Hi, we want a six-rotor drone kit in the range for hobby pilots who hang a camera or a small sensor under it. It's the 550 mm class, motor to motor, on a four-cell 14.8 V pack, and we plan 20,000 a year. We supply the frame and the complete drive. The owner adds a 2,700 mAh pack (104 x 44 x 27 mm, 290 g, good for 60 times its capacity), a flight controller (45.5 x 32.5 x 18.5 mm), a receiver (42.8 x 24.9 x 14 mm) and a 5 V power module (33 x 23 x 8 mm), so all of those need a home.

It must lift 0.95 kg of payload under the middle, and still have full thrust of at least twice its weight with that on. Ready to fly without payload I want it under 1.6 kg. It should hover 10 minutes empty and 5 loaded, using 80% of the pack. Standing on the floor it must stay under 110 mm high, to fit the shelf in people's cars, and no rigid loose piece may be longer than 250 mm, so it ships in our small carton. People will crash it: an owner has to be able to change a broken arm with hand tools and no soldering, and a rough landing mustn't land on the battery. The pilot has to see at a distance which end is the front. Dry weather only.

This is a mid-priced hobby product and cost matters a lot, so keep the number of different pieces down. We're a components maker with our own machining, plastics, sheet-metal and electronics lines and a toolroom. We also have regular suppliers for castings, extrusions, composites, springs, magnets, windings, finishing and catalogue hardware. Use whatever suits.

**Design reasoning**

**What six rotors have to lift**

The kit comes to 1,080 g, the flight electronics to 65 g and the pack to 290 g: 1,435 g ready to fly. With 0.95 kg of payload that is 2.385 kg, or 23.4 N. Twice that is 47 N, so each rotor must give about 8 N. I aim for 9 N on a settled pack. On a fresh one I expect up to 11.6 N, which is the load case for the arm and motor.

**Propeller diameter**

Six motors on a 550 mm circle stand 275 mm apart. A 254 mm propeller would fit, with 21 mm between tips. But at equal pitch and speed torque grows roughly with the fourth power of diameter, so it would ask for about 0.23 N m where a 220 mm one takes 0.13. A small motor rated at 0.16 N m would stay overloaded even as it slowed. A 203 mm propeller gives roughly 6.5 N at the same speed, 1.7 times the loaded weight, which is too little.

So it is 220 mm, with 55 mm between tips. The pitch is 114 mm: 27 degrees at 35 mm radius and 9 at the tip. I estimate 9 N at 11,000 rpm for 0.13 N m. Neighbours turn opposite ways, which takes three propellers of each hand.

**A direct-drive motor**

0.13 N m at 11,000 rpm is 150 W. A geared inner-rotor motor would add a reducer to each arm; an outrunner drives the propeller directly. The bought stator is 22 x 12 mm and wound for 920 rpm/V, or 0.0104 N m/A, so the propeller takes about 13 A. The motor gives 0.16 N m continuously and 0.21 N m for seconds.

Magnets, bearings, spring, washer and clip are bought too, and we make the rest. Base and bell are turned and milled aluminium, the flux ring is turned steel, and the shaft is hardened and ground. Fourteen magnets run 0.25 mm from the stator.

The 3.99 mm shaft slides through two 4 x 9 x 4 bearings, so no pressing force passes through the balls. A wave spring under the bell, squeezed from 4.2 to 2.0 mm at 4.15 N/mm, preloads them with 9 N. Thrust goes through a clip and washer into the lower bearing, which carries 11.6 + 9.1 = 21 N. In a hard landing the spring closes after 0.35 mm. The rotor's 0.8 mm clearances to base and winding are then still 0.45 mm.

All six bells carry the same right-hand M6 stud. Left-hand threads for three rotors would need a second bell, so bought nuts with a nylon ring hold all six propellers instead. Thread locker would have to be renewed at every change of propeller. The stud stands 0.9 mm out of the nut and its lead-in is 0.7 mm, so the whole ring grips full thread.

**Two plates rather than one**

A one-piece frame cannot meet the 250 mm limit, so the arms come off. Full thrust puts 11.6 N x 171 mm = 2.0 N m on the root at the outer screws. On a single plate, two screw rows 20 mm apart would pry with 99 N across a thin sheet. With plates 37.5 mm apart the same moment becomes 53 N in the plane of each. On two screws that is 53 / (2 x 2.5 x 1.6) = 7 MPa, and glass-epoxy bears over 200, so 1.6 mm is enough.

The gap also houses the pack. Under the craft there is only 18.9 mm to the floor, less than the pack's 27 mm; on top it would be exposed in a tumble. Between the plates it sits on a mat between two stops. To go in, it is lifted over an 8 mm stop: 8.3 + 27 = 35.3 mm, which passes through the 37.5 mm gap. Flight controller and receiver stand on either side of a 60 mm way. The power module is taped on top of the upper plate. Under the tail it would hang 9.9 mm above the floor and meet stones first, and damage there can cut the 5 V and drop the craft. On top it stays 24 mm below the ends of the studs, on which the craft lies if it lands upside down on flat ground. Its leads run over the plate's tail edge and are about 190 mm long. With the plate laid on two arms near the tail, they have to reach about 170 mm.

**Arm, leg and motor mount in one moulding**

Tubes with clamps, feet and motor mounts would mean several pieces per arm. At 120,000 arms a year one mould pays for itself, so beam, motor pad, leg and root posts are a single moulding in PA6-GF30. Everything opens up or down from a flat parting at 54.5 mm, with 1 to 3 degrees of draft on the main walls. Only the leg's two windows need a slide.

The beam is two 2.5 mm rails, a 2 mm spine and diagonal webs. Some 126 mm from the centre, where the root's flare has run out, it is 11.7 mm deep and carries 11.6 x 149 = 1,730 N mm. Rails and spine alone give 7 x 11.7² / 6 = 160 mm³, so the stress is about 11 MPa, a tenth of this material's strength when moist. Cell corners, weld lines and vibration lower that strength, so the arm needs a fatigue test, and thicker rails if it cracks. Brass inserts take the frame screws, since owners will undo them.

Two arms are moulded in red and four in white. The nose lies between the red pair.

**Current and cables**

Full throttle takes about 79 A, 93 A on a fresh pack, and the motors' peak is 6 x 20 = 120 A. The pack gives 2.7 x 60 = 162 A. A separate distribution board would be one more piece to mount and wire, so the lower plate does that job: plus on one copper face, minus on the other. The tail bay has no slots, because the current enters there.

A 30 A speed controller is tied under each arm, where most of it lies in the propeller's wash and air reaches it through the lattice. Its leads run between the root posts, under a 13 mm arch. Three signal leads and the receiver's cross the battery bay under the mat, in channels between 2 mm foam strips.

**Building and mending it**

1. Build the motors on the bench and screw them to the arms from below. The M3 x 8 screws end flush with the base, 0.8 mm under the winding, so longer ones must not be used.
2. Solder the leads of the controllers, the battery connector and the power module to the bare lower plate.
3. Lower the arms over the leads and fit two screws each from below.
4. Tie on the controllers and plug in the motors.
5. Fit the electronics and mat, then the upper plate with 24 screws, and tape the power module on top.
6. Fit propellers, nuts, pack and straps.

To change an arm, the owner unscrews the upper plate and lays it on two whole arms near the tail, removes two lower screws, cuts a cable tie, pulls three plugs and moves the motor over.

**Check against the brief**

- 550 mm motor to motor: met.
- Payload 0.95 kg: lift to be tested; room for a camera missed. The bracket shares the twelve lower screws, with longer ones. Only 18.9 mm remains to the floor, so a taller camera needs leg extensions. The kit must add six that pull off for the shelf, a twelfth design of ours; length and leg strength have to be worked out.
- Thrust twice the weight: 54 / 23.4 = 2.3 by estimate, or 54 / 25.0 = 2.2 with 165 g of additions; to be tested.
- Under 1.6 kg: met, 1,435 g; the 165 g left allows 27 g for each leg extension, less what a fuse and a cover weigh.
- Hover: 2.16 Ah at an estimated 11 A is 11.8 minutes, and at 22 A 5.9 minutes; to be tested. With 165 g more they would be about 10.0 and 5.3, so the extensions must stay well under 27 g.
- Under 110 mm high: met, 93 mm over the studs with the leg extensions off.
- No rigid loose piece over 250 mm: met; the plates are the longest at 224 mm.
- Owner's electronics and pack: met, three between the plates and the power module on top.
- Arm change without soldering: met. We sell spare arms with their inserts already set, since those go in hot. It takes 26 frame screws. A dead speed controller or power module does need soldering.
- Battery clear of landings: met by its place between the plates, 3 mm above the lower, 7.5 mm below the upper and with its ends at least 17 mm inside their edges.
- Front visible: red arms; distance to be tested.
- Dry weather: met. Motors and bearings are not sealed.
- 20,000 a year: the processes suit it. Cost: not costed; parts and assembly must be priced before release.
- Few different pieces: met as far as I can judge, with twelve designs of our own, leg extensions included; one arm and one motor serve all six places.

Weak spots, of which I accept only the broken leg; the others stay open:

- The battery connector is rated 90 A continuously and 150 A in bursts, so 93 A on a fresh pack relies on the burst rating. The speed controllers must hold each motor under 15 A after the first seconds, a limit they don't have yet.
- Those 93 A are 15.5 A a motor, or 0.161 N m, which is just past the continuous 0.16 N m until the pack settles. The same limit cures that.
- There is no fuse or switch; pulling the battery plug is the only isolation. A short in a crash could start a fire, but a fuse that blows in flight drops the craft. So the manual must tell owners to pull the plug after every crash, and to keep away from a smoking pack. We must also find a fuse that carries the 120 A peak and blows only on a short.
- The power module and its leads are exposed on the upper plate. In a tumble a branch or a stone can still hit them, and damage can cut the 5 V on the next flight or short the pack, so owners must look both over after every crash. They need a bought cover, which isn't in the model yet.
- A broken leg costs a whole arm.
- The plastic propeller hub may creep under its nut, so owners must check the tightness, and we have yet to work out what tightening torque the hub holds. A loose one could unscrew and throw its propeller, so a nylon ring keeps it on the stud. Once a nut can be turned on by hand its ring is worn, and the owner must fit a new one.

The model that follows still lacks the leg extensions. We can't release the kit before they are in. Without them it takes only flat payloads, and the brief asks for a camera.

design.py (build123d, millimetres) builds the pieces and their assembly, and ends with product, the parts list, where each made piece names the folder of its shop programs. Its other words: bodies: what moves as one, the first standing still; joins: how the copies of a body hold; joints: a tree, each at 0 in the pose drawn; flexible: thin and springy; cables: drawn only; order: each copy with the way it comes from, and how far; show: about six seconds of the product at work; in_place: wound, tied or threaded where it sits; carries: the load of its use; yearly: how many are made in a year; spec: the ratings, loads, sizes and flows of such a product; drives: what moves each axis; tools: tool points with their payload; balances: it walks, flies, swims or balances. Part 1 of 2:

FILE: design.py
"""Six-rotor 550 mm multicopter: six moulded lattice arms between two circuit-board plates."""
import functools
from math import atan2, cos, degrees, hypot, pi, radians, sin, tan

from build123d import *


# ---- Frame. Arm sizes are radii from the craft's centre and heights above the floor.
ARMS = 6
ARM_ANGLES = [k * 360 / ARMS for k in range(ARMS)]
RED_ARMS = (3, 4)
MOTOR_R = 275
TAIL = 30  # bearing of the bay opposite the red arms
PLATE_T = 1.6
POST_FOOT_Z = 20.5
PLATE_GAP = 37.5
SEAT_Z = POST_FOOT_Z + PLATE_GAP
LOWER_Z = POST_FOOT_Z - PLATE_T
POST_SCREWS = [(104, 11), (104, -11)]
TONGUE_SCREWS = [(84, 8), (84, -8)]
FRAME_HOLE = 2.7

# ---- Plates
PLATE_TIP, PLATE_TIP_HALF, PLATE_FLANK = 111, 15.7, 5
PLATE_BAY, PLATE_BAY_ROUND, PLATE_TIP_ROUND = 76.5, 25, 1
WINDOW_IN, WINDOW_OUT = 46.5, 62.5
WINDOW_IN_HALF, WINDOW_OUT_HALF = 13, 27
WINDOW_IN_ROUND, WINDOW_OUT_ROUND = 12, 2.8
STRAP_SLOT, STRAP_SLOT_ROUND, STRAP_SLOT_ANGLE = (22, 5), 1, 60
STRAP_SLOT_GRIDS = [(40, 38), (32.5, 69)]
CURVED_SLOTS = [(55, 7.5, 36), (37.5, 6, 35)]  # lower plate: radius, width, angle between the end centres

# ---- Arm
PARTING_Z = 54.5
UPPER_DRAFT, LOWER_DRAFT, CORE_DRAFT = 3, 1.5, 1
WAIST_X, WAIST_HALF, PAD_R = 175, 12.3, 20
WAIST_R = ((MOTOR_R - WAIST_X) ** 2 + WAIST_HALF**2 - PAD_R**2) / (2 * (PAD_R - WAIST_HALF))
STEP_X, STEP_Z, TIP_Z = 111.2, 59.5, 55.8
BEAM_Z, PAD_Z, MOTOR_Z = 47.5, 50, 54
BEAM_END_X, PAD_START_X = 240, 254
POST_IN_X, POST_OUT_X, FLARE_R = 99.5, 109, 16
BILGE_R, EDGE_R = 3.5, 0.8
TONGUE_X, TONGUE_HALF, TONGUE_T, TONGUE_ROUND = 79.5, 13, 4.5, 4
TONGUE_WINDOW = (88.5, 108, 12)  # from, to, width
GUSSET_R, GUSSET_Y = 9, (9.5, 12.5)
ARCH_HALF, ARCH_Z, ARCH_R = 6.5, 45.5, 4
ROOT_POCKET = (109.8, 113.5, 25)  # from, to, width
RAIL_T, RAIL_LEAN = 2.5, 2.6
SPINE_T, WEB_T, CELL_ROUND = 2, 1.7, 0.8
LATTICE_FROM, LATTICE_TO = 116, 252
DIAMOND_X, DIAMOND_PITCH, DIAMONDS, DIAMOND_HALF = 130.5, 30, 5, 9
RECESS_R, RECESS_DRAFT, RIM_T = 16.8, 15, 1.8
LEAD_WAY = (247, 260, 12)  # from, to, width
SHAFT_CLEAR, MOTOR_HOLE = 8.6, 3.3
MOTOR_SCREWS = [(pitch / 2 * cos(radians(a)), pitch / 2 * sin(radians(a))) for pitch, a in ((16, 45), (19, 135), (16, 225), (19, 315))]  # 16 x 19 motor cross
VENT_IN, VENT_OUT, VENT_HALF, VENT_ROUND, PAD_POCKET_DEPTH = 6.5, 16.2, 9, 2.2, 1.5
LEG_TOP, LEG_FOOT = (257.5, 291.5), (259.3, 274)
LEG_HALF_TOP, LEG_HALF_FOOT, LEG_ROUND = 2.8, 2.25, 2.5
LEG_STRUT, LEG_WINDOW_ROUND = 4.4, 1.8
LEG_FLARE_Z, LEG_FLARE_HALF, LEG_FLARE_R = 31, 4.8, 90  # the struts widen into the pad
LEG_WINDOWS = [(5, 5, 21.5, 26), (26, 30.5, 48.5, 48.5)]  # sill and head heights at the inner and the outer strut
INSERT_D, INSERT_L, INSERT_HOLE_DEPTH, POST_CORE_D = 3.5, 4, 5, 3  # M2.5 heat-set insert, at its catalogue hole size

# ---- Motor, 2212 outrunner. Heights are from its mounting face.
MOTOR_D = 28
BASE_D, BASE_FOOT_D, BASE_T, BASE_CONE_H = 27.4, 24, 4, 3
BASE_VENT_D, BASE_VENT_R, BASE_VENT_ANGLES = 4, 9, (-90, 0, 90)
LEAD_SLOT_W, LEAD_SLOT_X = 7, -10.4
SHOULDER_D, TUBE_D, TUBE_BORE, TUBE_TOP = 12.6, 10.96, 8, 18
BEARING_BORE, BEARING_D, BEARING_W, BEARING_RING = 4, 9, 4, 5.6  # 684ZZ
BALL_D, BALL_CIRCLE, RACE_PLAY = 1.3, (BEARING_BORE + BEARING_D) / 2, 0.03
BEARING_SEAT = BEARING_D + 0.02  # room for retaining compound
UPPER_BEARING_Z = TUBE_TOP - BEARING_W
LEAD_IN = 0.3
STATOR_D, STATOR_H, STATOR_BORE, STATOR_Z = 22, 12, 11, 6
TEETH, YOKE_D, TOOTH_W, SHOE_T, SLOT_MOUTH = 12, 13.4, 1.8, 0.7, 1.4
COIL_R, COIL_W, END_TURN = (6.9, 10), (3.3, 4.9), 1.2
AIR_GAP, POLES, MAGNET_W, GLUE_GAP = 0.25, 14, 4, 0.02
RING_Z, RING_TOP, RING_BORE, RING_PRESS = 4.8, 21, 25.5, 0.04
BELL_Z, CROWN_Z, PROP_SEAT_Z, PROP_SEAT_D = 20, 24, 24.5, 12
MAGNET_TOP = STATOR_Z + STATOR_H
SKIRT_BORE, FINGER_H, MAGNET_PLAY = 23.8, 1.5, 0.1  # the bell's skirt is pressed into the ring, and its fingers space the magnets
SKIRT_Z = MAGNET_TOP - FINGER_H
CROWN_CHAMFER = 0.8
SPOKES, BELL_VENT_D, BELL_VENT_R = 6, 5.5, 9.1
SCALLOP_D, SCALLOP_FROM, SCALLOP_Z = 8, 10.2, 21.5
BOSS_D, BOSS_FLATS, BOSS_H = 8, 7, 5  # propeller seat, 8 mm with two flats
STUD_D, STUD_PITCH, STUD_TOP, STUD_RELIEF_D, STUD_RELIEF_W = 6, 1, 39, 4.6, 2  # M6
SHAFT_PLAY = 0.01  # the shaft slides in both bearings: nothing is pressed through their balls, and the wave spring can shift the upper ring
SHAFT_D = BEARING_BORE - SHAFT_PLAY
SHAFT_FROM, SHAFT_TO, SHAFT_PRESS, SHAFT_NOSE = -2.5, 28, 0.03, 1  # pressed into the bell until it stands on the bore's flat floor
BELL_DRILL_D, BELL_REAM_TO = 3.8, SHAFT_TO - 0.5
SHIM_D, SHIM_T = 5.6, 0.3
CLIP_GROOVE_D, CLIP_D, CLIP_T, CLIP_GROOVE_W = 3.2, 7, 0.6, 0.65  # DIN 6799 3.2
CLIP_Z = -SHIM_T - CLIP_T
WAVE_D, WAVE_BORE, WAVE_H = 5.8, 4.4, BELL_Z - TUBE_TOP  # wave spring, 4.2 free: 7 to 10 N on the bearings over the stack's -0.15 to +0.4; closed, at 1.65, it stops the rotor clear of base and winding in a hard landing

# ---- Propeller and nut
HUB_D, HUB_H, HUB_PLAY = 12.5, 6, 0.15
GATE_T, GATE_DRILL_D = 1.2, 8.5  # a disc gate closes the top of the bore and is drilled out, so that no vestige lies under the washer
BLADE_Z = 2.1
TRAILING_T = 0.8  # blunt, so that the mould fills
BLADE_PITCH, ROOT_ANGLES = 114, (2, 9, 16, 26)
BLADE_PLAN = [  # radius, leading edge, trailing edge, height of the chord on the radial line, thickness
    (1.5, 5.7, -5.9, -0.5, 4.3),  # the root flares into the hub, so that its edges leave no notch
    (7, 5.1, -4.8, -0.5, 4.2),
    (12, 5.6, -4.1, -0.4, 3.7),
    (22, 7.4, -4.2, -1.5, 3.3),
    (35, 9.4, -4.8, -2.2, 2.8),
    (50, 11, -7.5, -2, 2.5),
    (65, 11.4, -9.2, -1.7, 2.2),
    (80, 10.4, -9.4, -1.4, 1.9),
    (93, 8.6, -8.2, -1.1, 1.6),
    (102, 6.7, -6.6, -0.9, 1.4),
    (107, 4.6, -5.2, -0.8, 1.2),
    (110, 1.6, -3, -0.8, 1.1),
]
BLADE_ANGLES = [*ROOT_ANGLES, *(degrees(atan2(BLADE_PITCH, 2 * pi * row[0])) for row in BLADE_PLAN[len(ROOT_ANGLES):])]
BLADE = [(*row[:4], angle, row[4]) for row, angle in zip(BLADE_PLAN, BLADE_ANGLES)]
AEROFOIL = [(1, 0), (0.8, 0.45), (0.55, 0.87), (0.3, 1), (0.12, 0.83), (0.03, 0.46)]  # share of chord from the nose, share of thickness
CAMBER_SHARE = 0.85
WASHER_BORE, WASHER_D, WASHER_T = 6.4, 12, 1.6  # ISO 7089 M6
NUT_FLATS, NUT_THREAD, NUT_COLLAR_D, NUT_H = 10, 4, 9, 6  # lock nut M6, to the sizes of DIN 985
NUT_GRIP = 0.04  # its nylon ring presses so far on the stud
NUT_Z = PROP_SEAT_Z + HUB_H + WASHER_T

# ---- Speed controller, tied under the middle of each arm. Its sizes are from the board's centre and underside
ESC_X, ESC_BOARD = 182, (44, 24, 1.6)
SLEEVE_T, SLEEVE_ROUND, SLEEVE_SPAN, SLEEVE_GRIP = 0.3, 1.5, (-32, 23), 0.3
SLEEVE_NECK_X, SLEEVE_NECK_W = -23, 22.5  # it shrinks further over the capacitors
FET, FET_COLUMNS, FET_ROWS = (6, 5, 1), (-2, 8), (-7.5, 0, 7.5)  # SON 5 x 6
SPREADER, SPREADER_ROUND, SPREADER_X = (30, 21, 0.8), 2, 2
GAP_PAD = (18, 20.6, 0.5)
CAP_D, CAP_L, CAP_Y, CAP_PITCH, CAP_LEAD_D, CAP_LEAD_L = 6.3, 11, 3.4, 2.5, 0.6, 3.5
BULLET_D, BULLET_OUT, BULLET_L, BULLET_LAP, BULLET_IN, BULLET_CUP = 3.5, 4.5, 11, 3, 6, 6  # 3.5 mm bullet connector
ESC_SUPPLY_X, ESC_SUPPLY_Y, ESC_SUPPLY_HOLE, ESC_SIGNAL_Y = -18, 9.8, 2, 6.8
ESC_UNDER = FET[2] + GAP_PAD[2] + SPREADER[2]
ESC_Z = BEAM_Z - SLEEVE_T - CAP_D + ESC_UNDER
TIE_X, TIE_W, TIE_T, TIE_HEAD = 176, 2.5, 0.9, (4.7, 5, 3.6)

# ---- Flight electronics and battery, which the owner fits. u runs toward the tail, v across
VOLTS, PEAK_AMPS = 14.8, 20
POWER_PADS, POWER_PAD = (74, 6), (9, 7)  # radius and offset of each controller's pads, inboard of the tongue where an iron reaches them, and their size
BATTERY_PADS, BATTERY_PAD = (65, 13), (12, 21)  # u and v of the battery lead's pads, and their size
TAPE = (30, 20, 1)
CONTROLLER, RECEIVER = (45.5, 32.5, 18.5), (42.8, 24.9, 14)
BAY_HALF = 30  # clear way for the pack between the two: the bay takes packs to 104 x 54 x 28
CONTROLLER_V, RECEIVER_V = -BAY_HALF - CONTROLLER[1] / 2, BAY_HALF + RECEIVER[1] / 2
POWER_MODULE, POWER_MODULE_U, LAMP, LAMP_U = (33, 23, 8), -20, 4.5, -5.5  # on the upper plate, away from stones, with the status lamp's window
AERIAL_BAY, AERIAL_R, AERIAL_FOOT = 120, 71, (8, 14, 6)  # bearing from the tail, radius, and the holder's foot
AERIAL_TUBE_D, AERIAL_TUBE_BORE, AERIAL_TUBE_L, AERIAL_SPREAD, AERIAL_ROOT = 3, 1.6, 44, 45, 2  # the two tips stand square to each other, clear of the copper
PLUG_GRIP = 0.04  # a plug's contacts press so far into their socket
SERVO_PLUG, SERVO_IN, PORT_PITCH, PORTS, PORT_Z = (14, 2.5, 8), 6, 3.2, 8, 8  # three pins at 2.54 mm
DECK_Z = POST_FOOT_Z + TAPE[2]
XT90, XT90_PITCH, XT90_WALL, XT90_IN, XT90_GRIP, XT90_KEY = (25, 21, 10.2), 11, 1, 10, 15, 2.5  # XT90 battery connector
XT90_U, XT90_Z = 99, 36.5  # on its leads in the tail bay, where a hand takes each half
BATTERY, BATTERY_ROUND, BATTERY_U = (104, 44, 27), 2, -7.5  # between the plates, where no landing reaches it
MAT, MAT_STRIP, MAT_STRIPS_U = (102, 40, 1), (6, 40, 2), (-48.5, -28.5, 28.5, 40.5)  # grip mat on foam strips, between which the signal leads lie flat, side by side
BATTERY_Z = POST_FOOT_Z + MAT_STRIP[2] + MAT[2]
BATTERY_STOP, STOP_PLAY = (12, 28, 8), 0.3  # one at each end; the pack is lifted over the one at the nose
STRAP_W, STRAP_T = 10, 0.8

BOTTOM = (Align.CENTER, Align.CENTER, Align.MIN)
TOP = (Align.CENTER, Align.CENTER, Align.MAX)


def polar(r, angle):
    return r * cos(radians(angle)), r * sin(radians(angle))


def turned(x, y, angle):
    return x * cos(radians(angle)) - y * sin(radians(angle)), x * sin(radians(angle)) + y * cos(radians(angle))


def round_the_craft(points):
    return [turned(x, y, a) for a in ARM_ANGLES for x, y in points]


STRAP_U, STRAP_V = polar(CURVED_SLOTS[1][0], 360 / ARMS - CURVED_SLOTS[1][2] / 2)  # centre of the inner slots' ends, into which tension draws the straps


def drafted(outline, z, height, angle):
    """The outline at z, drawn up (or down, if height is negative) with walls that close in by angle."""
    way = (0, 0, 1 if height > 0 else -1)
    with BuildPart() as prism:
        with BuildSketch(Plane.XY.offset(z)):
            add(outline)
        extrude(amount=abs(height), dir=way)
        draft([f for f in prism.faces() if abs(f.normal_at().Z) < 0.5], Plane((0, 0, z), z_dir=way), angle)
    return prism.part


def nearest(shapes, *points):
    return [shapes.sort_by_distance(p)[0] for p in points]


# ---------------------------------------------------------------- plates
@functools.cache
def plate_outline():
    slope, bay = tan(radians(PLATE_FLANK)), radians(180 / ARMS)
    back = (PLATE_TIP * cos(bay) + PLATE_TIP_HALF * sin(bay) - PLATE_BAY) / (cos(bay) - slope * sin(bay))
    root_x, root_y = PLATE_TIP - back, PLATE_TIP_HALF + back * slope
    with BuildSketch() as star:
        Polygon(*round_the_craft([(root_x, -root_y), (PLATE_TIP, -PLATE_TIP_HALF), (PLATE_TIP, PLATE_TIP_HALF), (root_x, root_y)]), align=None)
        fillet(nearest(star.vertices(), *round_the_craft([(root_x, -root_y), (root_x, root_y)])), PLATE_BAY_ROUND)
        fillet(nearest(star.vertices(), *round_the_craft([(PLATE_TIP, -PLATE_TIP_HALF), (PLATE_TIP, PLATE_TIP_HALF)])), PLATE_TIP_ROUND)
    return star.sketch


@functools.cache
def upper_windows():
    with BuildSketch() as window:
        Polygon((WINDOW_IN, -WINDOW_IN_HALF), (WINDOW_OUT, -WINDOW_OUT_HALF), (WINDOW_OUT, WINDOW_OUT_HALF), (WINDOW_IN, WINDOW_IN_HALF), align=None)
        fillet(window.vertices().group_by(Axis.X)[0], WINDOW_IN_ROUND)
        fillet(window.vertices().group_by(Axis.X)[-1], WINDOW_OUT_ROUND)
    with BuildSketch() as windows:
        with PolarLocations(0, ARMS, TAIL):
            add(window.sketch)
    return windows.sketch


@functools.cache
def curved_slots(radius, width, span):
    with BuildSketch() as slots:  # the tail bay has none: the battery's current enters there
        for bay in ARM_ANGLES[1:]:
            with BuildLine(mode=Mode.PRIVATE) as middle:
                CenterArc((0, 0), radius, TAIL + bay - span / 2, span)
            SlotArc(middle.edges()[0], width)
    return slots.sketch


def make_upper_plate():
    with BuildPart() as plate:
        with BuildSketch():
            add(plate_outline())
            add(upper_windows(), mode=Mode.SUBTRACT)
            with Locations(Rot(0, 0, STRAP_SLOT_ANGLE)):
                for grid in STRAP_SLOT_GRIDS:
                    with GridLocations(*grid, 2, 2):
                        RectangleRounded(*STRAP_SLOT, STRAP_SLOT_ROUND, mode=Mode.SUBTRACT)
        extrude(amount=PLATE_T)
        with Locations(*round_the_craft(POST_SCREWS + TONGUE_SCREWS)):
            Hole(FRAME_HOLE / 2)
    return plate.part


def make_lower_plate():
    with BuildPart() as plate:
        with BuildSketch():
            add(plate_outline())
            for slot in CURVED_SLOTS:
                add(curved_slots(*slot), mode=Mode.SUBTRACT)
        extrude(amount=PLATE_T)
        with Locations(*round_the_craft(POST_SCREWS)):
            Hole(FRAME_HOLE / 2)
    return plate.part


# ---------------------------------------------------------------- arm
def half_width(x):
    return WAIST_HALF + WAIST_R - (WAIST_R**2 - (x - WAIST_X) ** 2) ** 0.5


def top_z(x):
    return STEP_Z + (TIP_Z - STEP_Z) * (x - STEP_X) / (MOTOR_R + PAD_R - STEP_X)


def leg_x(side, z):
    return LEG_FOOT[side] + (LEG_TOP[side] - LEG_FOOT[side]) * z / PAD_Z


@functools.cache
def arm_skin():
    """The arm's outer form: beam, motor pad, root block, tongue and leg."""
    blend_x = WAIST_X + (MOTOR_R - WAIST_X) * WAIST_R / (WAIST_R + PAD_R)
    root, blend = (POST_IN_X, half_width(POST_IN_X)), (blend_x, half_width(blend_x))
    with BuildSketch() as plan:
        with BuildLine():
            ThreePointArc(root, (WAIST_X, WAIST_HALF), blend)
            ThreePointArc(blend, (MOTOR_R + PAD_R, 0), (blend[0], -blend[1]))
            ThreePointArc((blend[0], -blend[1]), (WAIST_X, -WAIST_HALF), (root[0], -root[1]))
            Line((root[0], -root[1]), root)
        make_face()
    with BuildSketch() as tongue:
        with Locations((TONGUE_X, 0)):
            Rectangle(POST_SCREWS[0][0] - TONGUE_X, 2 * TONGUE_HALF, align=(Align.MIN, Align.CENTER))
        fillet(tongue.vertices().group_by(Axis.X)[0], TONGUE_ROUND)
    near, far = TONGUE_X, MOTOR_R + 2 * PAD_R
    knee = (POST_OUT_X + (BEAM_Z - POST_FOOT_Z) * tan(radians(LOWER_DRAFT)), BEAM_Z)
    under = SEAT_Z - TONGUE_T
    with BuildPart() as skin:
        add(drafted(plan.sketch, PARTING_Z, STEP_Z + 1 - PARTING_Z, UPPER_DRAFT))
        add(drafted(plan.sketch, PARTING_Z, POST_FOOT_Z - 1 - PARTING_Z, LOWER_DRAFT))
        with BuildSketch(Plane.XZ) as side:
            Polygon((near, POST_FOOT_Z), (POST_OUT_X, POST_FOOT_Z), knee, (BEAM_END_X, BEAM_Z), (PAD_START_X, PAD_Z), (far, PAD_Z), (far, top_z(far)), (near, top_z(near)), align=None)
            fillet(nearest(side.vertices(), knee), FLARE_R)
            fillet(nearest(side.vertices(), (BEAM_END_X, BEAM_Z), (PAD_START_X, PAD_Z)), FLARE_R)
        extrude(amount=2 * PAD_R, both=True, mode=Mode.INTERSECT)
        flank = [e for e in skin.edges() if abs((e @ 0.5).Y) > WAIST_HALF - 1 and (e @ 0.5).X > POST_OUT_X or (e @ 0.5).X > MOTOR_R]
        fillet([e for e in flank if e.bounding_box().max.Z < PAD_Z + 0.01], BILGE_R)
        flank = [e for e in skin.edges() if abs((e @ 0.5).Y) > WAIST_HALF - 1 and (e @ 0.5).X > POST_OUT_X or (e @ 0.5).X > MOTOR_R]
        fillet([e for e in flank if e.bounding_box().min.Z > PARTING_Z + 0.5], EDGE_R)
        with BuildSketch(Plane.XZ):  # seat of the upper plate
            Polygon((near, SEAT_Z), (STEP_X, SEAT_Z), (STEP_X + 0.2, STEP_Z + 2), (near, STEP_Z + 2), align=None)
        extrude(amount=2 * PAD_R, both=True, mode=Mode.SUBTRACT)
        add(drafted(tongue.sketch, PARTING_Z, SEAT_Z - PARTING_Z, UPPER_DRAFT))
        add(drafted(tongue.sketch, PARTING_Z, under - PARTING_Z, LOWER_DRAFT))
        with BuildPart(mode=Mode.PRIVATE) as gussets:
            with BuildSketch(mode=Mode.PRIVATE) as rib:
                with Locations((POST_IN_X - GUSSET_R / 2, sum(GUSSET_Y) / 2)):
                    Rectangle(GUSSET_R + 4, GUSSET_Y[1] - GUSSET_Y[0])
            add(drafted(rib.sketch, under, -GUSSET_R, CORE_DRAFT))
            with BuildSketch(Plane.XZ):
                with Locations((POST_IN_X + 1, under + 0.2)):
                    RectangleRounded(4 * GUSSET_R, 4 * GUSSET_R, GUSSET_R, align=(Align.MAX, Align.MAX))
            extrude(amount=PAD_R, both=True, mode=Mode.SUBTRACT)
            mirror(about=Plane.XZ)
        add(gussets.part)
        with BuildPart(mode=Mode.PRIVATE) as leg:
            with BuildSketch(Plane.XZ) as blade:
                Polygon((LEG_FOOT[0], 0), (LEG_FOOT[1], 0), (leg_x(1, MOTOR_Z), MOTOR_Z), (leg_x(0, MOTOR_Z), MOTOR_Z), align=None)
                fillet(blade.vertices().group_by(Axis.Y)[0], LEG_ROUND)
            extrude(amount=2 * LEG_FLARE_HALF, both=True)
            with BuildSketch(Plane.YZ):
                with BuildLine():
                    flare = (LEG_HALF_FOOT + (LEG_HALF_TOP - LEG_HALF_FOOT) * LEG_FLARE_Z / MOTOR_Z, LEG_FLARE_Z)
                    Polyline((0, 0), (LEG_HALF_FOOT, 0), flare)
                    RadiusArc(flare, (LEG_FLARE_HALF, PAD_Z), LEG_FLARE_R)
                    Polyline((LEG_FLARE_HALF, PAD_Z), (LEG_FLARE_HALF + 0.1, MOTOR_Z), (0, MOTOR_Z))
                    mirror(about=Plane.YZ)
                make_face()
            extrude(amount=far, mode=Mode.INTERSECT)
            with Locations(((LEG_TOP[0] + LEG_TOP[1]) / 2, 0, LEG_WINDOWS[1][2] - LEG_WINDOW_ROUND)), GridLocations(0, 4 * LEG_HALF_TOP, 1, 2):  # room for the motor screws' heads
                Box(LEG_TOP[1] - LEG_TOP[0] - 2 * (LEG_STRUT + LEG_WINDOW_ROUND), 2 * LEG_HALF_TOP, PAD_R, align=BOTTOM, mode=Mode.SUBTRACT)
        add(leg.part)
    return skin.part


def lattice_cells():
    """Corners of the cells on one side of the spine: diamond halves, and the bays between them."""
    spine, bays, diamonds = SPINE_T / 2, [], []
    start = [(LATTICE_FROM, PAD_R), (LATTICE_FROM, spine)]
    for k in range(DIAMONDS):
        x = DIAMOND_X + k * DIAMOND_PITCH
        rise = half_width(x) - RAIL_T - spine + CELL_ROUND
        run, web = DIAMOND_HALF / rise, WEB_T * hypot(DIAMOND_HALF, rise) / rise
        foot, head = DIAMOND_HALF + web, DIAMOND_HALF + web - run * (PAD_R - spine)
        bays.append([*start, (x - foot, spine), (x - head, PAD_R)])
        start = [(x + head, PAD_R), (x + foot, spine)]
        if k < DIAMONDS - 1:
            diamonds.append([(x - DIAMOND_HALF, spine), (x + DIAMOND_HALF, spine), (x, spine + rise)])
        else:
            diamonds.append([(x - DIAMOND_HALF, spine), (LATTICE_TO, spine), (LATTICE_TO, spine + (LATTICE_TO - x + DIAMOND_HALF) / run)])
    return bays, diamonds


@functools.cache
def arm_upper_hollows():
    """What opens upward: lattice, motor recess, vents, holes and the tongue's window."""
    bays, diamonds = lattice_cells()
    depth, mid = STEP_Z - BEAM_Z + FLARE_R / 2, (SEAT_Z + POST_FOOT_Z) / 2
    centre, swing = (WAIST_X, WAIST_HALF + WAIST_R, 0), degrees(atan2(MOTOR_R - WAIST_X, WAIST_R))
    with BuildPart() as room:  # between the rails, which lean in toward the underside
        with BuildSketch(Plane(centre, x_dir=(*polar(1, -90 - swing), 0), z_dir=(*polar(1, 180 - swing), 0))):
            rail, spine = WAIST_R + RAIL_T, WAIST_R + PAD_R
            Polygon((rail - 0.1, STEP_Z + 1), (rail + 0.1, PARTING_Z - 1), (rail + RAIL_LEAN, BEAM_Z + 1), (rail + RAIL_LEAN + 0.2, STEP_Z - depth), (spine, STEP_Z - depth), (spine, STEP_Z + 1), align=None)
        revolve(axis=Axis(centre, (0, 0, 1)), revolution_arc=2 * swing)
    last = DIAMOND_X + (DIAMONDS - 1) * DIAMOND_PITCH
    with BuildSketch() as blind:  # shallow cell against the pad's rim
        edge = half_width(last) - RAIL_T
        Polygon((last - 2, SPINE_T), (MOTOR_R, SPINE_T), (MOTOR_R, edge + 2), (last + 2.5, edge - 0.4), (last - 2, edge - 8), align=None)
        with Locations((MOTOR_R, 0)):
            Circle(RECESS_R + RIM_T + 1, mode=Mode.SUBTRACT)
    with BuildSketch() as lead_way:
        with Locations(((LEAD_WAY[0] + LEAD_WAY[1]) / 2, 0)):
            RectangleRounded(LEAD_WAY[1] - LEAD_WAY[0], LEAD_WAY[2], CELL_ROUND)
    with BuildSketch() as vent:
        Polygon((VENT_IN, 0), (VENT_OUT + 1, -VENT_HALF), (VENT_OUT + 1, VENT_HALF), align=None)
        Circle(VENT_OUT, mode=Mode.INTERSECT)
        fillet([v for v in vent.vertices() if v.X < VENT_OUT - 0.1], VENT_ROUND)
    with BuildSketch() as window:
        with Locations(((TONGUE_WINDOW[0] + TONGUE_WINDOW[1]) / 2, 0)):
            RectangleRounded(TONGUE_WINDOW[1] - TONGUE_WINDOW[0], TONGUE_WINDOW[2], 2)
    pockets = []
    for corners in bays + diamonds:
        with BuildSketch() as cell:
            Polygon(*corners, align=None)
            fillet(cell.vertices(), CELL_ROUND)
        pockets.append(drafted(cell.sketch, STEP_Z + 0.5, -depth, CORE_DRAFT))
    with BuildPart() as hollows:
        add(pockets)
        add(room.part, mode=Mode.INTERSECT)
        add(drafted(blind.sketch.faces().sort_by(Axis.X)[0], MOTOR_Z, STEP_Z - MOTOR_Z, -CORE_DRAFT))
        mirror(about=Plane.XZ)
        add(drafted(lead_way.sketch, MOTOR_Z, STEP_Z - MOTOR_Z, -RECESS_DRAFT))
        with Locations((MOTOR_R, 0, MOTOR_Z)):
            Cone(RECESS_R, RECESS_R + 5 * tan(radians(RECESS_DRAFT)), 5, align=BOTTOM)
            with PolarLocations(0, 2, 90):
                add(drafted(vent.sketch, 0, BEAM_Z - MOTOR_Z, CORE_DRAFT))
            with PolarLocations(0, 2):  # blind pockets over the leg's struts
                add(drafted(vent.sketch, 0, -PAD_POCKET_DEPTH, CORE_DRAFT))
            Cone(SHAFT_CLEAR / 2 - 0.15, SHAFT_CLEAR / 2, 7, align=TOP)
            with Locations(*MOTOR_SCREWS):
                Cylinder(MOTOR_HOLE / 2, MOTOR_Z - PAD_Z, align=TOP)
        add(drafted(window.sketch, SEAT_Z, -TONGUE_T, CORE_DRAFT))
        with Locations(*[(x, y, SEAT_Z) for x, y in POST_SCREWS + TONGUE_SCREWS]):
            Cylinder(INSERT_D / 2, INSERT_HOLE_DEPTH, align=TOP)
        with Locations(*[(x, y, mid) for x, y in POST_SCREWS]):
            Cone(POST_CORE_D / 2 - 0.2, POST_CORE_D / 2, SEAT_Z - mid, align=BOTTOM)
    return hollows.part


@functools.cache
def arm_lower_hollows():
    """What opens downward: the arch for the leads between the posts, and the coring of the root."""
    mid, under = (SEAT_Z + POST_FOOT_Z) / 2, SEAT_Z - TONGUE_T
    spread = (under - POST_FOOT_Z) * tan(radians(CORE_DRAFT))
    with BuildPart() as hollows:
        with BuildSketch(Plane.YZ.offset(ROOT_POCKET[0])) as arch:
            lean = (ARCH_Z - POST_FOOT_Z) * tan(radians(CORE_DRAFT))
            Polygon((-ARCH_HALF, POST_FOOT_Z), (ARCH_HALF, POST_FOOT_Z), (ARCH_HALF - lean, ARCH_Z), (lean - ARCH_HALF, ARCH_Z), align=None)
            fillet(arch.vertices().group_by(Axis.Y)[-1], ARCH_R)
        extrude(amount=FLARE_R)
        with BuildSketch(Plane.YZ.offset(POST_IN_X - 1)):
            Polygon((-ARCH_HALF, POST_FOOT_Z), (ARCH_HALF, POST_FOOT_Z), (ARCH_HALF - spread, under), (spread - ARCH_HALF, under), align=None)
        extrude(amount=ROOT_POCKET[0] - POST_IN_X + 3)
        with BuildSketch(mode=Mode.PRIVATE) as pocket:
            with Locations(((ROOT_POCKET[0] + ROOT_POCKET[1]) / 2, 0)):
                RectangleRounded(ROOT_POCKET[1] - ROOT_POCKET[0], ROOT_POCKET[2], 1)
        add(drafted(pocket.sketch, PARTING_Z - 0.3, POST_FOOT_Z - PARTING_Z, -CORE_DRAFT))
        with Locations(*[(x, y, POST_FOOT_Z) for x, y in POST_SCREWS]):
            Cylinder(INSERT_D / 2, INSERT_HOLE_DEPTH, align=BOTTOM)
            Cone(POST_CORE_D / 2, POST_CORE_D / 2 - 0.2, mid - POST_FOOT_Z, align=BOTTOM)
    return hollows.part


@functools.cache
def leg_windows(reach=2 * LEG_FLARE_HALF):
    """The leg's two windows, widening toward +y as far as reach."""
    with BuildPart() as windows:
        with BuildSketch(Plane((0, -LEG_FLARE_HALF - 0.3, 0), x_dir=(-1, 0, 0), z_dir=(0, 1, 0))) as outline:
            for sill_in, sill_out, head_in, head_out in LEG_WINDOWS:
                corners = [(0, sill_in), (0, head_in), (1, head_out), (1, sill_out)]
                Polygon(*[(-leg_x(side, z) + (LEG_STRUT if side else -LEG_STRUT), z) for side, z in reversed(corners)], align=None)
            fillet(outline.vertices(), LEG_WINDOW_ROUND)
        extrude(amount=LEG_FLARE_HALF + reach, taper=-CORE_DRAFT)
    return windows.part


@functools.cache
def make_arm():
    with BuildPart() as arm:
        add(arm_skin())
        add(arm_lower_hollows(), mode=Mode.SUBTRACT)
        add(leg_windows(), mode=Mode.SUBTRACT)
        add(arm_upper_hollows(), mode=Mode.SUBTRACT)
    return arm.part


# ---------------------------------------------------------------- propeller
def chord_z(station, y, hand):
    return BLADE_Z + station[3] + hand * y * tan(radians(station[4]))


def propeller_moulding(hand):
    """The propeller as it leaves the mould; hand 1 turns anticlockwise seen from above, -1 clockwise."""
    with BuildPart() as prop:
        for station in BLADE:
            r, lead, trail, _, _, thick = station

            def skin_point(along, share, side):
                y = hand * (lead + (trail - lead) * along)
                land = TRAILING_T * along / 2
                swell = (thick - TRAILING_T * AEROFOIL[3][0]) * share * (CAMBER_SHARE if side > 0 else 1 - CAMBER_SHARE)
                return y, chord_z(station, y, hand) + side * (land + swell)

            with BuildSketch(Plane.YZ.offset(r)):
                with BuildLine():
                    points = [*(skin_point(*p, 1) for p in AEROFOIL), skin_point(0, 0, 1), *(skin_point(*p, -1) for p in reversed(AEROFOIL))]
                    Spline(*points)
                    Line(points[-1], points[0])
                make_face()
        blade = loft()
        with Locations(Rot(0, 0, 180)):
            add(blade)
        Cylinder(HUB_D / 2, HUB_H, align=BOTTOM)
        with BuildSketch():
            Circle((BOSS_D + HUB_PLAY) / 2)
            Rectangle(BOSS_FLATS + HUB_PLAY, HUB_D, mode=Mode.INTERSECT)
        extrude(amount=HUB_H - GATE_T, mode=Mode.SUBTRACT)
    return prop.part


def make_propeller(hand):
    with BuildPart() as prop:
        add(propeller_moulding(hand))
        with BuildSketch(Plane.XZ):  # the gate is drilled out
            r, floor = GATE_DRILL_D / 2, HUB_H - GATE_T
            Polygon((0, floor - drill_point(GATE_DRILL_D)), (r, floor), (r, HUB_H), (0, HUB_H), align=None)
        revolve(axis=Axis.Z, mode=Mode.SUBTRACT)
    return prop.part


# ---------------------------------------------------------------- motor
def drill_point(d):
    return d / 2 / tan(radians(59))


def make_motor_base():
    seat, bore, c = BEARING_SEAT / 2, TUBE_BORE / 2, LEAD_IN
    with BuildPart() as base:
        with BuildSketch(Plane.XZ):
            Polygon(
                (seat + c, 0), (BASE_FOOT_D / 2, 0), (BASE_D / 2, BASE_CONE_H), (BASE_D / 2, BASE_T),
                (SHOULDER_D / 2, BASE_T), (SHOULDER_D / 2, STATOR_Z), (TUBE_D / 2, STATOR_Z), (TUBE_D / 2, TUBE_TOP - c), (TUBE_D / 2 - c, TUBE_TOP),
                (seat + c, TUBE_TOP), (seat, TUBE_TOP - c), (seat, UPPER_BEARING_Z), (bore, UPPER_BEARING_Z), (bore, BEARING_W), (seat, BEARING_W), (seat, c),
                align=None,
            )
        revolve(axis=Axis.Z)
        with BuildSketch():
            with Locations(*[polar(BASE_VENT_R, a) for a in BASE_VENT_ANGLES]):
                Circle(BASE_VENT_D / 2)
            with Locations(*MOTOR_SCREWS):
                Circle(3 / 2)
            with Locations((LEAD_SLOT_X - BASE_D / 4, 0)):  # way out for the three leads
                SlotCenterToCenter(BASE_D / 2, LEAD_SLOT_W)
        extrude(amount=BASE_T, mode=Mode.SUBTRACT)
    return base.part


def make_stator_core():
    with BuildPart() as core:
        with BuildSketch():
            Circle(STATOR_D / 2)
            Circle(STATOR_D / 2 - SHOE_T, mode=Mode.SUBTRACT)
            with PolarLocations(STATOR_D / 2, TEETH, 180 / TEETH):
                Rectangle(4 * SHOE_T, SLOT_MOUTH, mode=Mode.SUBTRACT)
            with PolarLocations((STATOR_D - SHOE_T) / 2, TEETH):
                Rectangle(STATOR_D / 4, TOOTH_W, align=(Align.MAX, Align.CENTER))
            Circle(YOKE_D / 2)
            Circle(STATOR_BORE / 2, mode=Mode.SUBTRACT)
        extrude(amount=STATOR_H)
    return core.part


def make_winding():
    with BuildPart() as coil:
        for r, width in zip(COIL_R, COIL_W):
            with BuildSketch(Plane.YZ.offset(r)):
                with Locations((0, STATOR_H / 2)):
                    RectangleRounded(width, STATOR_H + 2 * END_TURN, END_TURN)
        loft(ruled=True)
        Box(STATOR_D, TOOTH_W, STATOR_H, align=BOTTOM, mode=Mode.SUBTRACT)
    with BuildPart() as winding:
        with PolarLocations(0, TEETH):
            add(coil.part)
        with BuildSketch(Plane.XY.offset(STATOR_H + END_TURN / 6)):  # jumpers from coil to coil
            Circle(COIL_R[0] + 0.5)
            Circle(COIL_R[0] - 0.5, mode=Mode.SUBTRACT)
        extrude(amount=END_TURN / 2)
    return winding.part


def tube(outside, inside, height):
    with BuildPart() as ring:
        with BuildSketch():
            Circle(outside / 2)
            Circle(inside / 2, mode=Mode.SUBTRACT)
        extrude(amount=height)
    return ring.part


def make_bearing_inner():
    with BuildPart() as ring:
        add(tube(BEARING_RING, BEARING_BORE, BEARING_W))
        with Locations((0, 0, BEARING_W / 2)):  # deep groove, which takes the preload and the rotor's thrust
            Torus(BALL_CIRCLE / 2, BALL_D / 2 + RACE_PLAY, mode=Mode.SUBTRACT)
    return ring.part


def make_bearing_outer():
    with BuildPart() as ring:
        add(tube(BEARING_D, BEARING_RING + 0.3, BEARING_W))
        with Locations((0, 0, BEARING_W / 2)):  # the row of balls, drawn as its envelope
            Torus(BALL_CIRCLE / 2, BALL_D / 2)
    return ring.part


def make_thrust_washer():
    return tube(SHIM_D, BEARING_BORE + 0.05, SHIM_T)


def make_wave_spring():
    return tube(WAVE_D, WAVE_BORE, WAVE_H)  # drawn as its fitted envelope


def make_clip():
    with BuildPart() as clip:
        with BuildSketch():
            Circle(CLIP_D / 2)
            Circle(CLIP_GROOVE_D / 2, mode=Mode.SUBTRACT)
            Rectangle(CLIP_D, 0.85 * CLIP_GROOVE_D, align=(Align.MIN, Align.CENTER), mode=Mode.SUBTRACT)
        extrude(amount=CLIP_T)
    return clip.part


def make_shaft():
    with BuildPart() as shaft:
        with BuildSketch(Plane.XZ):
            r, c = SHAFT_D / 2, LEAD_IN
            Polygon((0, SHAFT_FROM), (r - c, SHAFT_FROM), (r, SHAFT_FROM + c), (r, SHAFT_TO - SHAFT_NOSE), (r - c, SHAFT_TO), (0, SHAFT_TO), align=None)
        revolve(axis=Axis.Z)
        with Locations((0, 0, CLIP_Z)):
            add(tube(SHAFT_D + 1, CLIP_GROOVE_D, CLIP_GROOVE_W), mode=Mode.SUBTRACT)
    return shaft.part


def make_flux_ring():
    with BuildPart() as ring:
        with Locations((0, 0, RING_Z)):
            add(tube(MOTOR_D, RING_BORE, RING_TOP - RING_Z))
        chamfer(ring.edges().group_by(Axis.Z)[-1].sort_by(SortBy.RADIUS)[0], LEAD_IN)
    return ring.part


def make_magnet():
    with BuildPart() as magnet:
        with BuildSketch():
            Circle(RING_BORE / 2 - GLUE_GAP)
            Circle(STATOR_D / 2 + AIR_GAP, mode=Mode.SUBTRACT)
            Rectangle(RING_BORE, MAGNET_W, align=(Align.MIN, Align.CENTER), mode=Mode.INTERSECT)
        extrude(amount=STATOR_H)
    return magnet.part


def make_bell_top():
    bore, spigot, boss_top, c = (SHAFT_D - SHAFT_PRESS) / 2, (RING_BORE + RING_PRESS) / 2, PROP_SEAT_Z + BOSS_H, LEAD_IN
    root, thread_in = STUD_RELIEF_D / 2, (STUD_D - STUD_RELIEF_D) / 2
    with BuildPart() as bell:
        with BuildSketch(Plane.XZ):
            Polygon(
                (bore, BELL_Z), (SKIRT_BORE / 2, BELL_Z), (SKIRT_BORE / 2, SKIRT_Z), (spigot - c, SKIRT_Z), (spigot, SKIRT_Z + 2 * c), (spigot, RING_TOP),
                (MOTOR_D / 2, RING_TOP), (MOTOR_D / 2, CROWN_Z - CROWN_CHAMFER), (MOTOR_D / 2 - CROWN_CHAMFER, CROWN_Z),
                (PROP_SEAT_D / 2, CROWN_Z), (PROP_SEAT_D / 2, PROP_SEAT_Z), (BOSS_D / 2, PROP_SEAT_Z), (BOSS_D / 2, boss_top - c), (BOSS_D / 2 - c, boss_top),
                (root, boss_top), (root, boss_top + STUD_RELIEF_W), (STUD_D / 2, boss_top + STUD_RELIEF_W), (STUD_D / 2, STUD_TOP - thread_in), (root, STUD_TOP), (0, STUD_TOP),
                (0, SHAFT_TO), (BELL_DRILL_D / 2, SHAFT_TO), (BELL_DRILL_D / 2, BELL_REAM_TO), (bore, BELL_REAM_TO),
                align=None,
            )
        revolve(axis=Axis.Z)
        with Locations((0, 0, MAGNET_TOP)), PolarLocations(RING_BORE / 2, POLES):  # a notch for the end of each magnet
            Box(MAGNET_W, MAGNET_W + MAGNET_PLAY, FINGER_H, align=TOP, mode=Mode.SUBTRACT)
        with Locations((0, 0, PROP_SEAT_Z)), GridLocations(BOSS_FLATS + 1, 0, 2, 1):
            Box(1, BOSS_D, BOSS_H, align=BOTTOM, mode=Mode.SUBTRACT)
        with BuildPart(mode=Mode.PRIVATE) as scallop:  # the spokes between the scallops fan air through the windings
            with BuildSketch(Plane.XY.offset(SCALLOP_Z + SCALLOP_D / 2)):
                with Locations((SCALLOP_FROM + MOTOR_D / 4, 0)):
                    SlotCenterToCenter(MOTOR_D / 2, SCALLOP_D)
                split(bisect_by=Plane.XZ)
            revolve(axis=Axis((0, 0, SCALLOP_Z + SCALLOP_D / 2), (1, 0, 0)))
        with PolarLocations(0, SPOKES, 180 / SPOKES):
            add(scallop.part, mode=Mode.SUBTRACT)
        with Locations((0, 0, CROWN_Z)), PolarLocations(BELL_VENT_R, SPOKES, 180 / SPOKES):
            Hole(BELL_VENT_D / 2)
    return bell.part


def make_prop_washer():
    return tube(WASHER_D, WASHER_BORE, WASHER_T)


def make_prop_nut():
    with BuildPart() as nut:
        with BuildSketch():
            RegularPolygon(NUT_FLATS / 2, 6, major_radius=False)
            Circle(STUD_D / 2, mode=Mode.SUBTRACT)
        extrude(amount=NUT_THREAD)
        with Locations((0, 0, NUT_THREAD)):  # the collar, drawn in one with its nylon ring
            add(tube(NUT_COLLAR_D, STUD_D - NUT_GRIP, NUT_H - NUT_THREAD))
    return nut.part


# ---------------------------------------------------------------- fasteners
def make_insert():
    with BuildPart() as insert:
        Cylinder(INSERT_D / 2, INSERT_L, align=TOP)
        Hole(2.5 / 2)
    return insert.part


def socket_screw(d, length, head_d, head_h, key, crown):
    with BuildPart() as screw:
        Cylinder(head_d / 2, head_h, align=BOTTOM)
        fillet(screw.edges().sort_by(Axis.Z)[-1], crown)
        Cylinder(d / 2, length, align=TOP)
        with BuildSketch(Plane.XY.offset(head_h)):
            RegularPolygon(key / 2, 6, major_radius=False)
        extrude(amount=-0.55 * head_h, mode=Mode.SUBTRACT)
    return screw.part


def make_frame_screw():
    return socket_screw(2.5, 6, 4.7, 1.4, 1.5, 1.2)


def make_motor_screw():
    return socket_screw(3, 8, 5.5, 3, 2.5, 0.3)


def make_cable_tie():
    half, low, high = ESC_BOARD[1] / 2 + SLEEVE_T, BEAM_Z - CAP_D - 2 * SLEEVE_T, top_z(TIE_X - TIE_W / 2)
    with BuildPart() as tie:
        with BuildSketch(Plane.YZ):
            with Locations((0, (low + high) / 2)):
                RectangleRounded(2 * (half + TIE_T), high - low + 2 * TIE_T, EDGE_R + TIE_T)
                RectangleRounded(2 * half, high - low, EDGE_R, mode=Mode.SUBTRACT)
        extrude(amount=TIE_W / 2, both=True)
        with Locations((0, 0, low)):
            Box(*TIE_HEAD, align=TOP)
    return tie.part


# ---------------------------------------------------------------- speed controller
def slab(size, corner):
    with BuildPart() as piece:
        with BuildSketch():
            RectangleRounded(size[0], size[1], corner)
        extrude(amount=size[2])
    return piece.part


def make_esc_board():
    with BuildPart() as board:
        add(slab(ESC_BOARD, 1))
        with Locations((ESC_SUPPLY_X, 0)), GridLocations(0, 2 * ESC_SUPPLY_Y, 1, 2):
            Hole(ESC_SUPPLY_HOLE / 2)
    return board.part


def make_transistor():
    return slab(FET, 0.1)


def make_gap_pad():
    return slab(GAP_PAD, 0.5)


def make_heat_spreader():
    return slab(SPREADER, SPREADER_ROUND)


def make_capacitor():
    with BuildPart() as cap:
        with BuildSketch(Plane.YZ):
            Circle(CAP_D / 2)
        extrude(amount=-CAP_L)
        fillet(cap.edges().filter_by(GeomType.CIRCLE), 0.5)
        with BuildSketch(Plane.YZ):  # leads, laid on the board's pads
            with Locations((0, ESC_UNDER + ESC_BOARD[2] + CAP_LEAD_D / 2 - CAP_D / 2)), GridLocations(CAP_PITCH, 0, 2, 1):
                Rectangle(CAP_LEAD_D, CAP_LEAD_D)
        extrude(amount=CAP_LEAD_L)
    return cap.part


def make_bullet_socket():
    with BuildPart() as socket:
        with BuildSketch(Plane.YZ.offset(-BULLET_LAP)):
            Circle(BULLET_OUT / 2)
        extrude(amount=BULLET_L)
        with BuildSketch(Plane.YZ.offset(BULLET_L - BULLET_LAP)):
            Circle(BULLET_D / 2)
        extrude(amount=-BULLET_IN - 0.5, mode=Mode.SUBTRACT)
        Box(BULLET_LAP, BULLET_OUT, ESC_BOARD[2] + 2 * GLUE_GAP, align=(Align.MAX, Align.CENTER, Align.CENTER), mode=Mode.SUBTRACT)
    return socket.part


def make_bullet_plug():
    with BuildPart() as plug:
        with BuildSketch(Plane.YZ):
            Circle((BULLET_D + PLUG_GRIP) / 2)
        extrude(amount=-BULLET_IN)
        chamfer(plug.edges().sort_by(Axis.X)[0], 0.6)
        with BuildSketch(Plane.YZ):
            Circle(BULLET_OUT / 2)
        extrude(amount=BULLET_CUP)
    return plug.part


def make_sleeve():
    stations = [(SLEEVE_SPAN[0], SLEEVE_NECK_W), (SLEEVE_NECK_X, ESC_BOARD[1]), (SLEEVE_SPAN[1], ESC_BOARD[1])]
    with BuildPart() as sleeve:
        for wall, grip, mode in ((SLEEVE_T, 0, Mode.ADD), (0, SLEEVE_GRIP, Mode.SUBTRACT)):
            for x, width in stations:
                with BuildSketch(Plane.YZ.offset(x)), Locations((0, CAP_D / 2 - ESC_UNDER)):
                    RectangleRounded(width + 2 * wall - grip, CAP_D + 2 * wall, SLEEVE_ROUND + wall)
            loft(ruled=True, mode=mode)
    return sleeve.part


# ---------------------------------------------------------------- flight electronics and battery
def keyed(width, height, key):
    """A plug's section, with its two upper corners cut off so that it goes in one way only."""
    with BuildSketch() as section:
        Rectangle(width, height)
        chamfer(section.vertices().group_by(Axis.Y)[-1], key)
    return section.sketch


def port_v(k):
    return (k - (PORTS - 1) / 2) * PORT_PITCH


def module(size, ends, ports):
    """A cased unit with a row of three-pin sockets in one end or both."""
    with BuildPart() as case:
        add(slab(size, 2))
        chamfer(case.edges().group_by(Axis.Z)[-1], 0.8)
        for end in ends:
            with BuildSketch(Plane.YZ.offset(end * size[0] / 2)):
                with Locations(*[(port_v(k), PORT_Z) for k in ports]):
                    add(keyed(*SERVO_PLUG[1:], 0.6))
            extrude(amount=-end * SERVO_IN, mode=Mode.SUBTRACT)
    return case.part


def make_flight_controller():
    return module(CONTROLLER, (-1, 1), range(PORTS))


def make_power_module():
    with BuildPart() as case:
        add(module(POWER_MODULE, (), ()))
        with Locations((LAMP_U, 0, POWER_MODULE[2])):
            Box(LAMP, LAMP, 0.5, align=TOP, mode=Mode.SUBTRACT)
    return case.part


def make_receiver():
    return module(RECEIVER, (1,), range(1, PORTS - 1))


def aerial_tube(side):
    """Where a guide tube starts in the holder, one higher than the other so that the leads cross freely; it runs along +x from there."""
    return Pos(-AERIAL_FOOT[0] / 2, side * AERIAL_ROOT, (AERIAL_FOOT[2] + side * AERIAL_TUBE_BORE) / 2) * Rot(0, 0, side * AERIAL_SPREAD)


def make_aerial_holder():
    with BuildPart() as holder:
        add(slab(AERIAL_FOOT, 1))
        for d, start, mode in ((AERIAL_TUBE_D, AERIAL_TUBE_D, Mode.ADD), (AERIAL_TUBE_BORE, -AERIAL_ROOT, Mode.SUBTRACT)):
            with BuildSketch(*[aerial_tube(side) * Plane.YZ.offset(start).location for side in (-1, 1)]):
                Circle(d / 2)
            extrude(amount=AERIAL_TUBE_L - start, mode=mode)
    return holder.part


def make_tape():
    return slab(TAPE, 1)

def make_servo_plug():
    with BuildPart() as plug:
        with BuildSketch(Plane.YZ.offset(-SERVO_IN)):
            add(keyed(SERVO_PLUG[1] + PLUG_GRIP, SERVO_PLUG[2] + PLUG_GRIP, 0.6))
        extrude(amount=SERVO_PLUG[0])
    return plug.part


def xt90_nose(grip=0):
    return keyed(XT90[2] - 2 * XT90_WALL + grip, XT90[1] - 2 * XT90_WALL + grip, XT90_KEY)


def make_battery_socket():
    with BuildPart() as socket:
        with BuildSketch(Plane.YZ):
            add(keyed(XT90[2], XT90[1], XT90_KEY))
        extrude(amount=-XT90[0])
        with BuildSketch(Plane.YZ):
            add(xt90_nose())
        extrude(amount=-XT90_IN, mode=Mode.SUBTRACT)
    return socket.part


def make_battery_plug():
    with BuildPart() as plug:
        with BuildSketch(Plane.YZ):
            add(xt90_nose(PLUG_GRIP))
        extrude(amount=-XT90_IN)
        with BuildSketch(Plane.YZ):
            add(keyed(XT90[2], XT90[1], XT90_KEY))
        extrude(amount=XT90_GRIP)
    return plug.part


def make_battery():
    with BuildPart() as pack:
        Box(*BATTERY, align=BOTTOM)
        fillet(pack.edges(), BATTERY_ROUND)
    return pack.part


def make_mat():
    return slab(MAT, 2)


def make_mat_strip():
    return slab(MAT_STRIP, 0.5)


def make_battery_stop():
    return slab(BATTERY_STOP, 1)


def make_strap():
    """It goes over the pack and down both its sides, curls into the round ends of two slots, and closes under the lower plate."""
    end_r = CURVED_SLOTS[1][1] / 2
    half, high = STRAP_V - end_r, BATTERY_Z + BATTERY[2] - POST_FOOT_Z
    with BuildSketch() as inside:
        Polygon((-half, -PLATE_T), (half, -PLATE_T), (half, high), (-half, high), align=None)
        fillet(inside.vertices().group_by(Axis.Y)[-1], BATTERY_ROUND)
    with BuildPart() as strap:
        with BuildSketch(Plane.YZ):
            add(inside.sketch)
            offset(amount=STRAP_T)
            add(inside.sketch, mode=Mode.SUBTRACT)
        extrude(amount=STRAP_W / 2, both=True)
        Box(STRAP_W, 4 * half, PLATE_T, align=TOP, mode=Mode.SUBTRACT)
        with BuildSketch(Plane.XY.offset(-PLATE_T - STRAP_T)):
            with GridLocations(0, 2 * STRAP_V, 1, 2):
                Circle(end_r - GLUE_GAP)
                Circle(end_r - STRAP_T - GLUE_GAP, mode=Mode.SUBTRACT)
            Rectangle(STRAP_W, 2 * STRAP_V, mode=Mode.INTERSECT)
        extrude(amount=PLATE_T + 2 * STRAP_T)
    return strap.part


# ---------------------------------------------------------------- places
ARM_AT = [Rot(0, 0, a) for a in ARM_ANGLES]
MOTOR_AT = [at * Pos(MOTOR_R, 0, MOTOR_Z) for at in ARM_AT]
ESC_AT = [at * Pos(ESC_X, 0, ESC_Z) for at in ARM_AT]
CRAFT = Rot(0, 0, TAIL)
FLIP, ABOUT = Rot(180, 0, 0), Rot(0, 0, 180)
ESC_END = ESC_BOARD[0] / 2
CONTROLLER_AT, RECEIVER_AT = CRAFT * Pos(0, CONTROLLER_V, DECK_Z), CRAFT * Pos(0, RECEIVER_V, DECK_Z)
POWER_MODULE_AT = CRAFT * Pos(POWER_MODULE_U, 0, SEAT_Z + PLATE_T + TAPE[2])
AERIALS_AT = CRAFT * Rot(0, 0, AERIAL_BAY) * Pos(AERIAL_R, 0, POST_FOOT_Z)
XT90_AT = CRAFT * Pos(XT90_U, (XT90[0] - XT90_GRIP) / 2, XT90_Z) * Rot(0, 0, 90)
STOPS_U = [BATTERY_U + end * ((BATTERY[0] + BATTERY_STOP[0]) / 2 + STOP_PLAY) for end in (-1, 1)]
OUTPUT_PORTS, POWER_PORT, BUS_PORT, RECEIVER_PORT = (2, 7, 6, 5, 4, 3), 3, 6, 3
SERVO_AT = [
    *[CONTROLLER_AT * Pos(-CONTROLLER[0] / 2, port_v(k), PORT_Z) * ABOUT for k in OUTPUT_PORTS],  # to the six speed controllers
    *[CONTROLLER_AT * Pos(CONTROLLER[0] / 2, port_v(k), PORT_Z) for k in (POWER_PORT, BUS_PORT)],
    RECEIVER_AT * Pos(RECEIVER[0] / 2, port_v(RECEIVER_PORT), PORT_Z),
]

if __name__ == "__main__":
    arm, insert, frame_screw, motor_screw = make_arm(), make_insert(), make_frame_screw(), make_motor_screw()
    base, core, winding, inner, outer = make_motor_base(), make_stator_core(), make_winding(), make_bearing_inner(), make_bearing_outer()
    shaft, bell, ring, magnet, thrust_washer, clip = make_shaft(), make_bell_top(), make_flux_ring(), make_magnet(), make_thrust_washer(), make_clip()
    anticlockwise, clockwise, washer, nut = make_propeller(1), make_propeller(-1), make_prop_washer(), make_prop_nut()
    board, transistor, gap_pad, spreader, capacitor = make_esc_board(), make_transistor(), make_gap_pad(), make_heat_spreader(), make_capacitor()
    socket, plug, sleeve, tie = make_bullet_socket(), make_bullet_plug(), make_sleeve(), make_cable_tie()
    wave_spring, tape, servo_plug, strip, stop, strap = make_wave_spring(), make_tape(), make_servo_plug(), make_mat_strip(), make_battery_stop(), make_strap()
    assembly = Compound(children=[
        Pos(0, 0, LOWER_Z) * make_lower_plate(),  # Lower plate-1
        Pos(0, 0, SEAT_Z) * make_upper_plate(),  # Upper plate-1
        *[at * arm for k, at in enumerate(ARM_AT) if k not in RED_ARMS],  # White arm
        *[ARM_AT[k] * arm for k in RED_ARMS],  # Red arm
        *[at * Pos(x, y, SEAT_Z) * insert for at in ARM_AT for x, y in POST_SCREWS + TONGUE_SCREWS],  # Insert
        *[at * Pos(x, y, POST_FOOT_Z) * FLIP * insert for at in ARM_AT for x, y in POST_SCREWS],  # Insert
        *[at * Pos(x, y, SEAT_Z + PLATE_T) * frame_screw for at in ARM_AT for x, y in POST_SCREWS + TONGUE_SCREWS],  # Frame screw
        *[at * Pos(x, y, LOWER_Z) * FLIP * frame_screw for at in ARM_AT for x, y in POST_SCREWS],  # Frame screw
        *[at * Pos(x, y, PAD_Z - MOTOR_Z) * FLIP * motor_screw for at in MOTOR_AT for x, y in MOTOR_SCREWS],  # Motor screw
        *[at * base for at in MOTOR_AT],  # Motor base
        *[at * Pos(0, 0, STATOR_Z) * core for at in MOTOR_AT],  # Stator core
        *[at * Pos(0, 0, STATOR_Z) * winding for at in MOTOR_AT],  # Stator winding
        *[at * Pos(0, 0, z) * outer for at in MOTOR_AT for z in (0, UPPER_BEARING_Z)],  # Bearing outer ring
        *[at * Pos(0, 0, z) * inner for at in MOTOR_AT for z in (0, UPPER_BEARING_Z)],  # Bearing inner ring
        *[at * shaft for at in MOTOR_AT],  # Motor shaft
        *[at * bell for at in MOTOR_AT],  # Bell top
        *[at * ring for at in MOTOR_AT],  # Flux ring
        *[at * Rot(0, 0, k * 360 / POLES) * Pos(0, 0, STATOR_Z) * magnet for at in MOTOR_AT for k in range(POLES)],  # Magnet
        *[at * Pos(0, 0, TUBE_TOP) * wave_spring for at in MOTOR_AT],  # Wave spring
        *[at * Pos(0, 0, -SHIM_T) * thrust_washer for at in MOTOR_AT],  # Thrust washer
        *[at * Pos(0, 0, CLIP_Z) * clip for at in MOTOR_AT],  # Shaft clip
        *[at * Pos(0, 0, PROP_SEAT_Z) * anticlockwise for at in MOTOR_AT[0::2]],  # Propeller CCW
        *[at * Pos(0, 0, PROP_SEAT_Z) * clockwise for at in MOTOR_AT[1::2]],  # Propeller CW
        *[at * Pos(0, 0, PROP_SEAT_Z + HUB_H) * washer for at in MOTOR_AT],  # Propeller washer
        *[at * Pos(0, 0, NUT_Z) * nut for at in MOTOR_AT],  # Propeller nut
        *[at * board for at in ESC_AT],  # ESC board
        *[at * Pos(x, y, -FET[2]) * transistor for at in ESC_AT for x in FET_COLUMNS for y in FET_ROWS],  # Power transistor
        *[at * Pos(sum(FET_COLUMNS) / 2, 0, SPREADER[2] - ESC_UNDER) * gap_pad for at in ESC_AT],  # Gap pad
        *[at * Pos(SPREADER_X, 0, -ESC_UNDER) * spreader for at in ESC_AT],  # Heat spreader
        *[at * Pos(-ESC_END - 0.5, y, CAP_D / 2 - ESC_UNDER) * capacitor for at in ESC_AT for y in (-CAP_Y, CAP_Y)],  # Capacitor
        *[at * Pos(ESC_END, y, ESC_BOARD[2] / 2) * socket for at in ESC_AT for y in FET_ROWS],  # Bullet socket
        *[at * Pos(ESC_END + BULLET_L - BULLET_LAP, y, ESC_BOARD[2] / 2) * plug for at in ESC_AT for y in FET_ROWS],  # Bullet plug
        *[at * sleeve for at in ESC_AT],  # ESC sleeve
        *[at * Pos(TIE_X, 0) * tie for k, at in enumerate(ARM_AT) if k not in RED_ARMS],  # White cable tie
        *[ARM_AT[k] * Pos(TIE_X, 0) * tie for k in RED_ARMS],  # Red cable tie
        *[at * Pos(0, 0, -TAPE[2]) * tape for at in (CONTROLLER_AT, RECEIVER_AT, POWER_MODULE_AT)],  # Foam tape
        CONTROLLER_AT * make_flight_controller(),  # Flight controller-1
        RECEIVER_AT * make_receiver(),  # Receiver-1
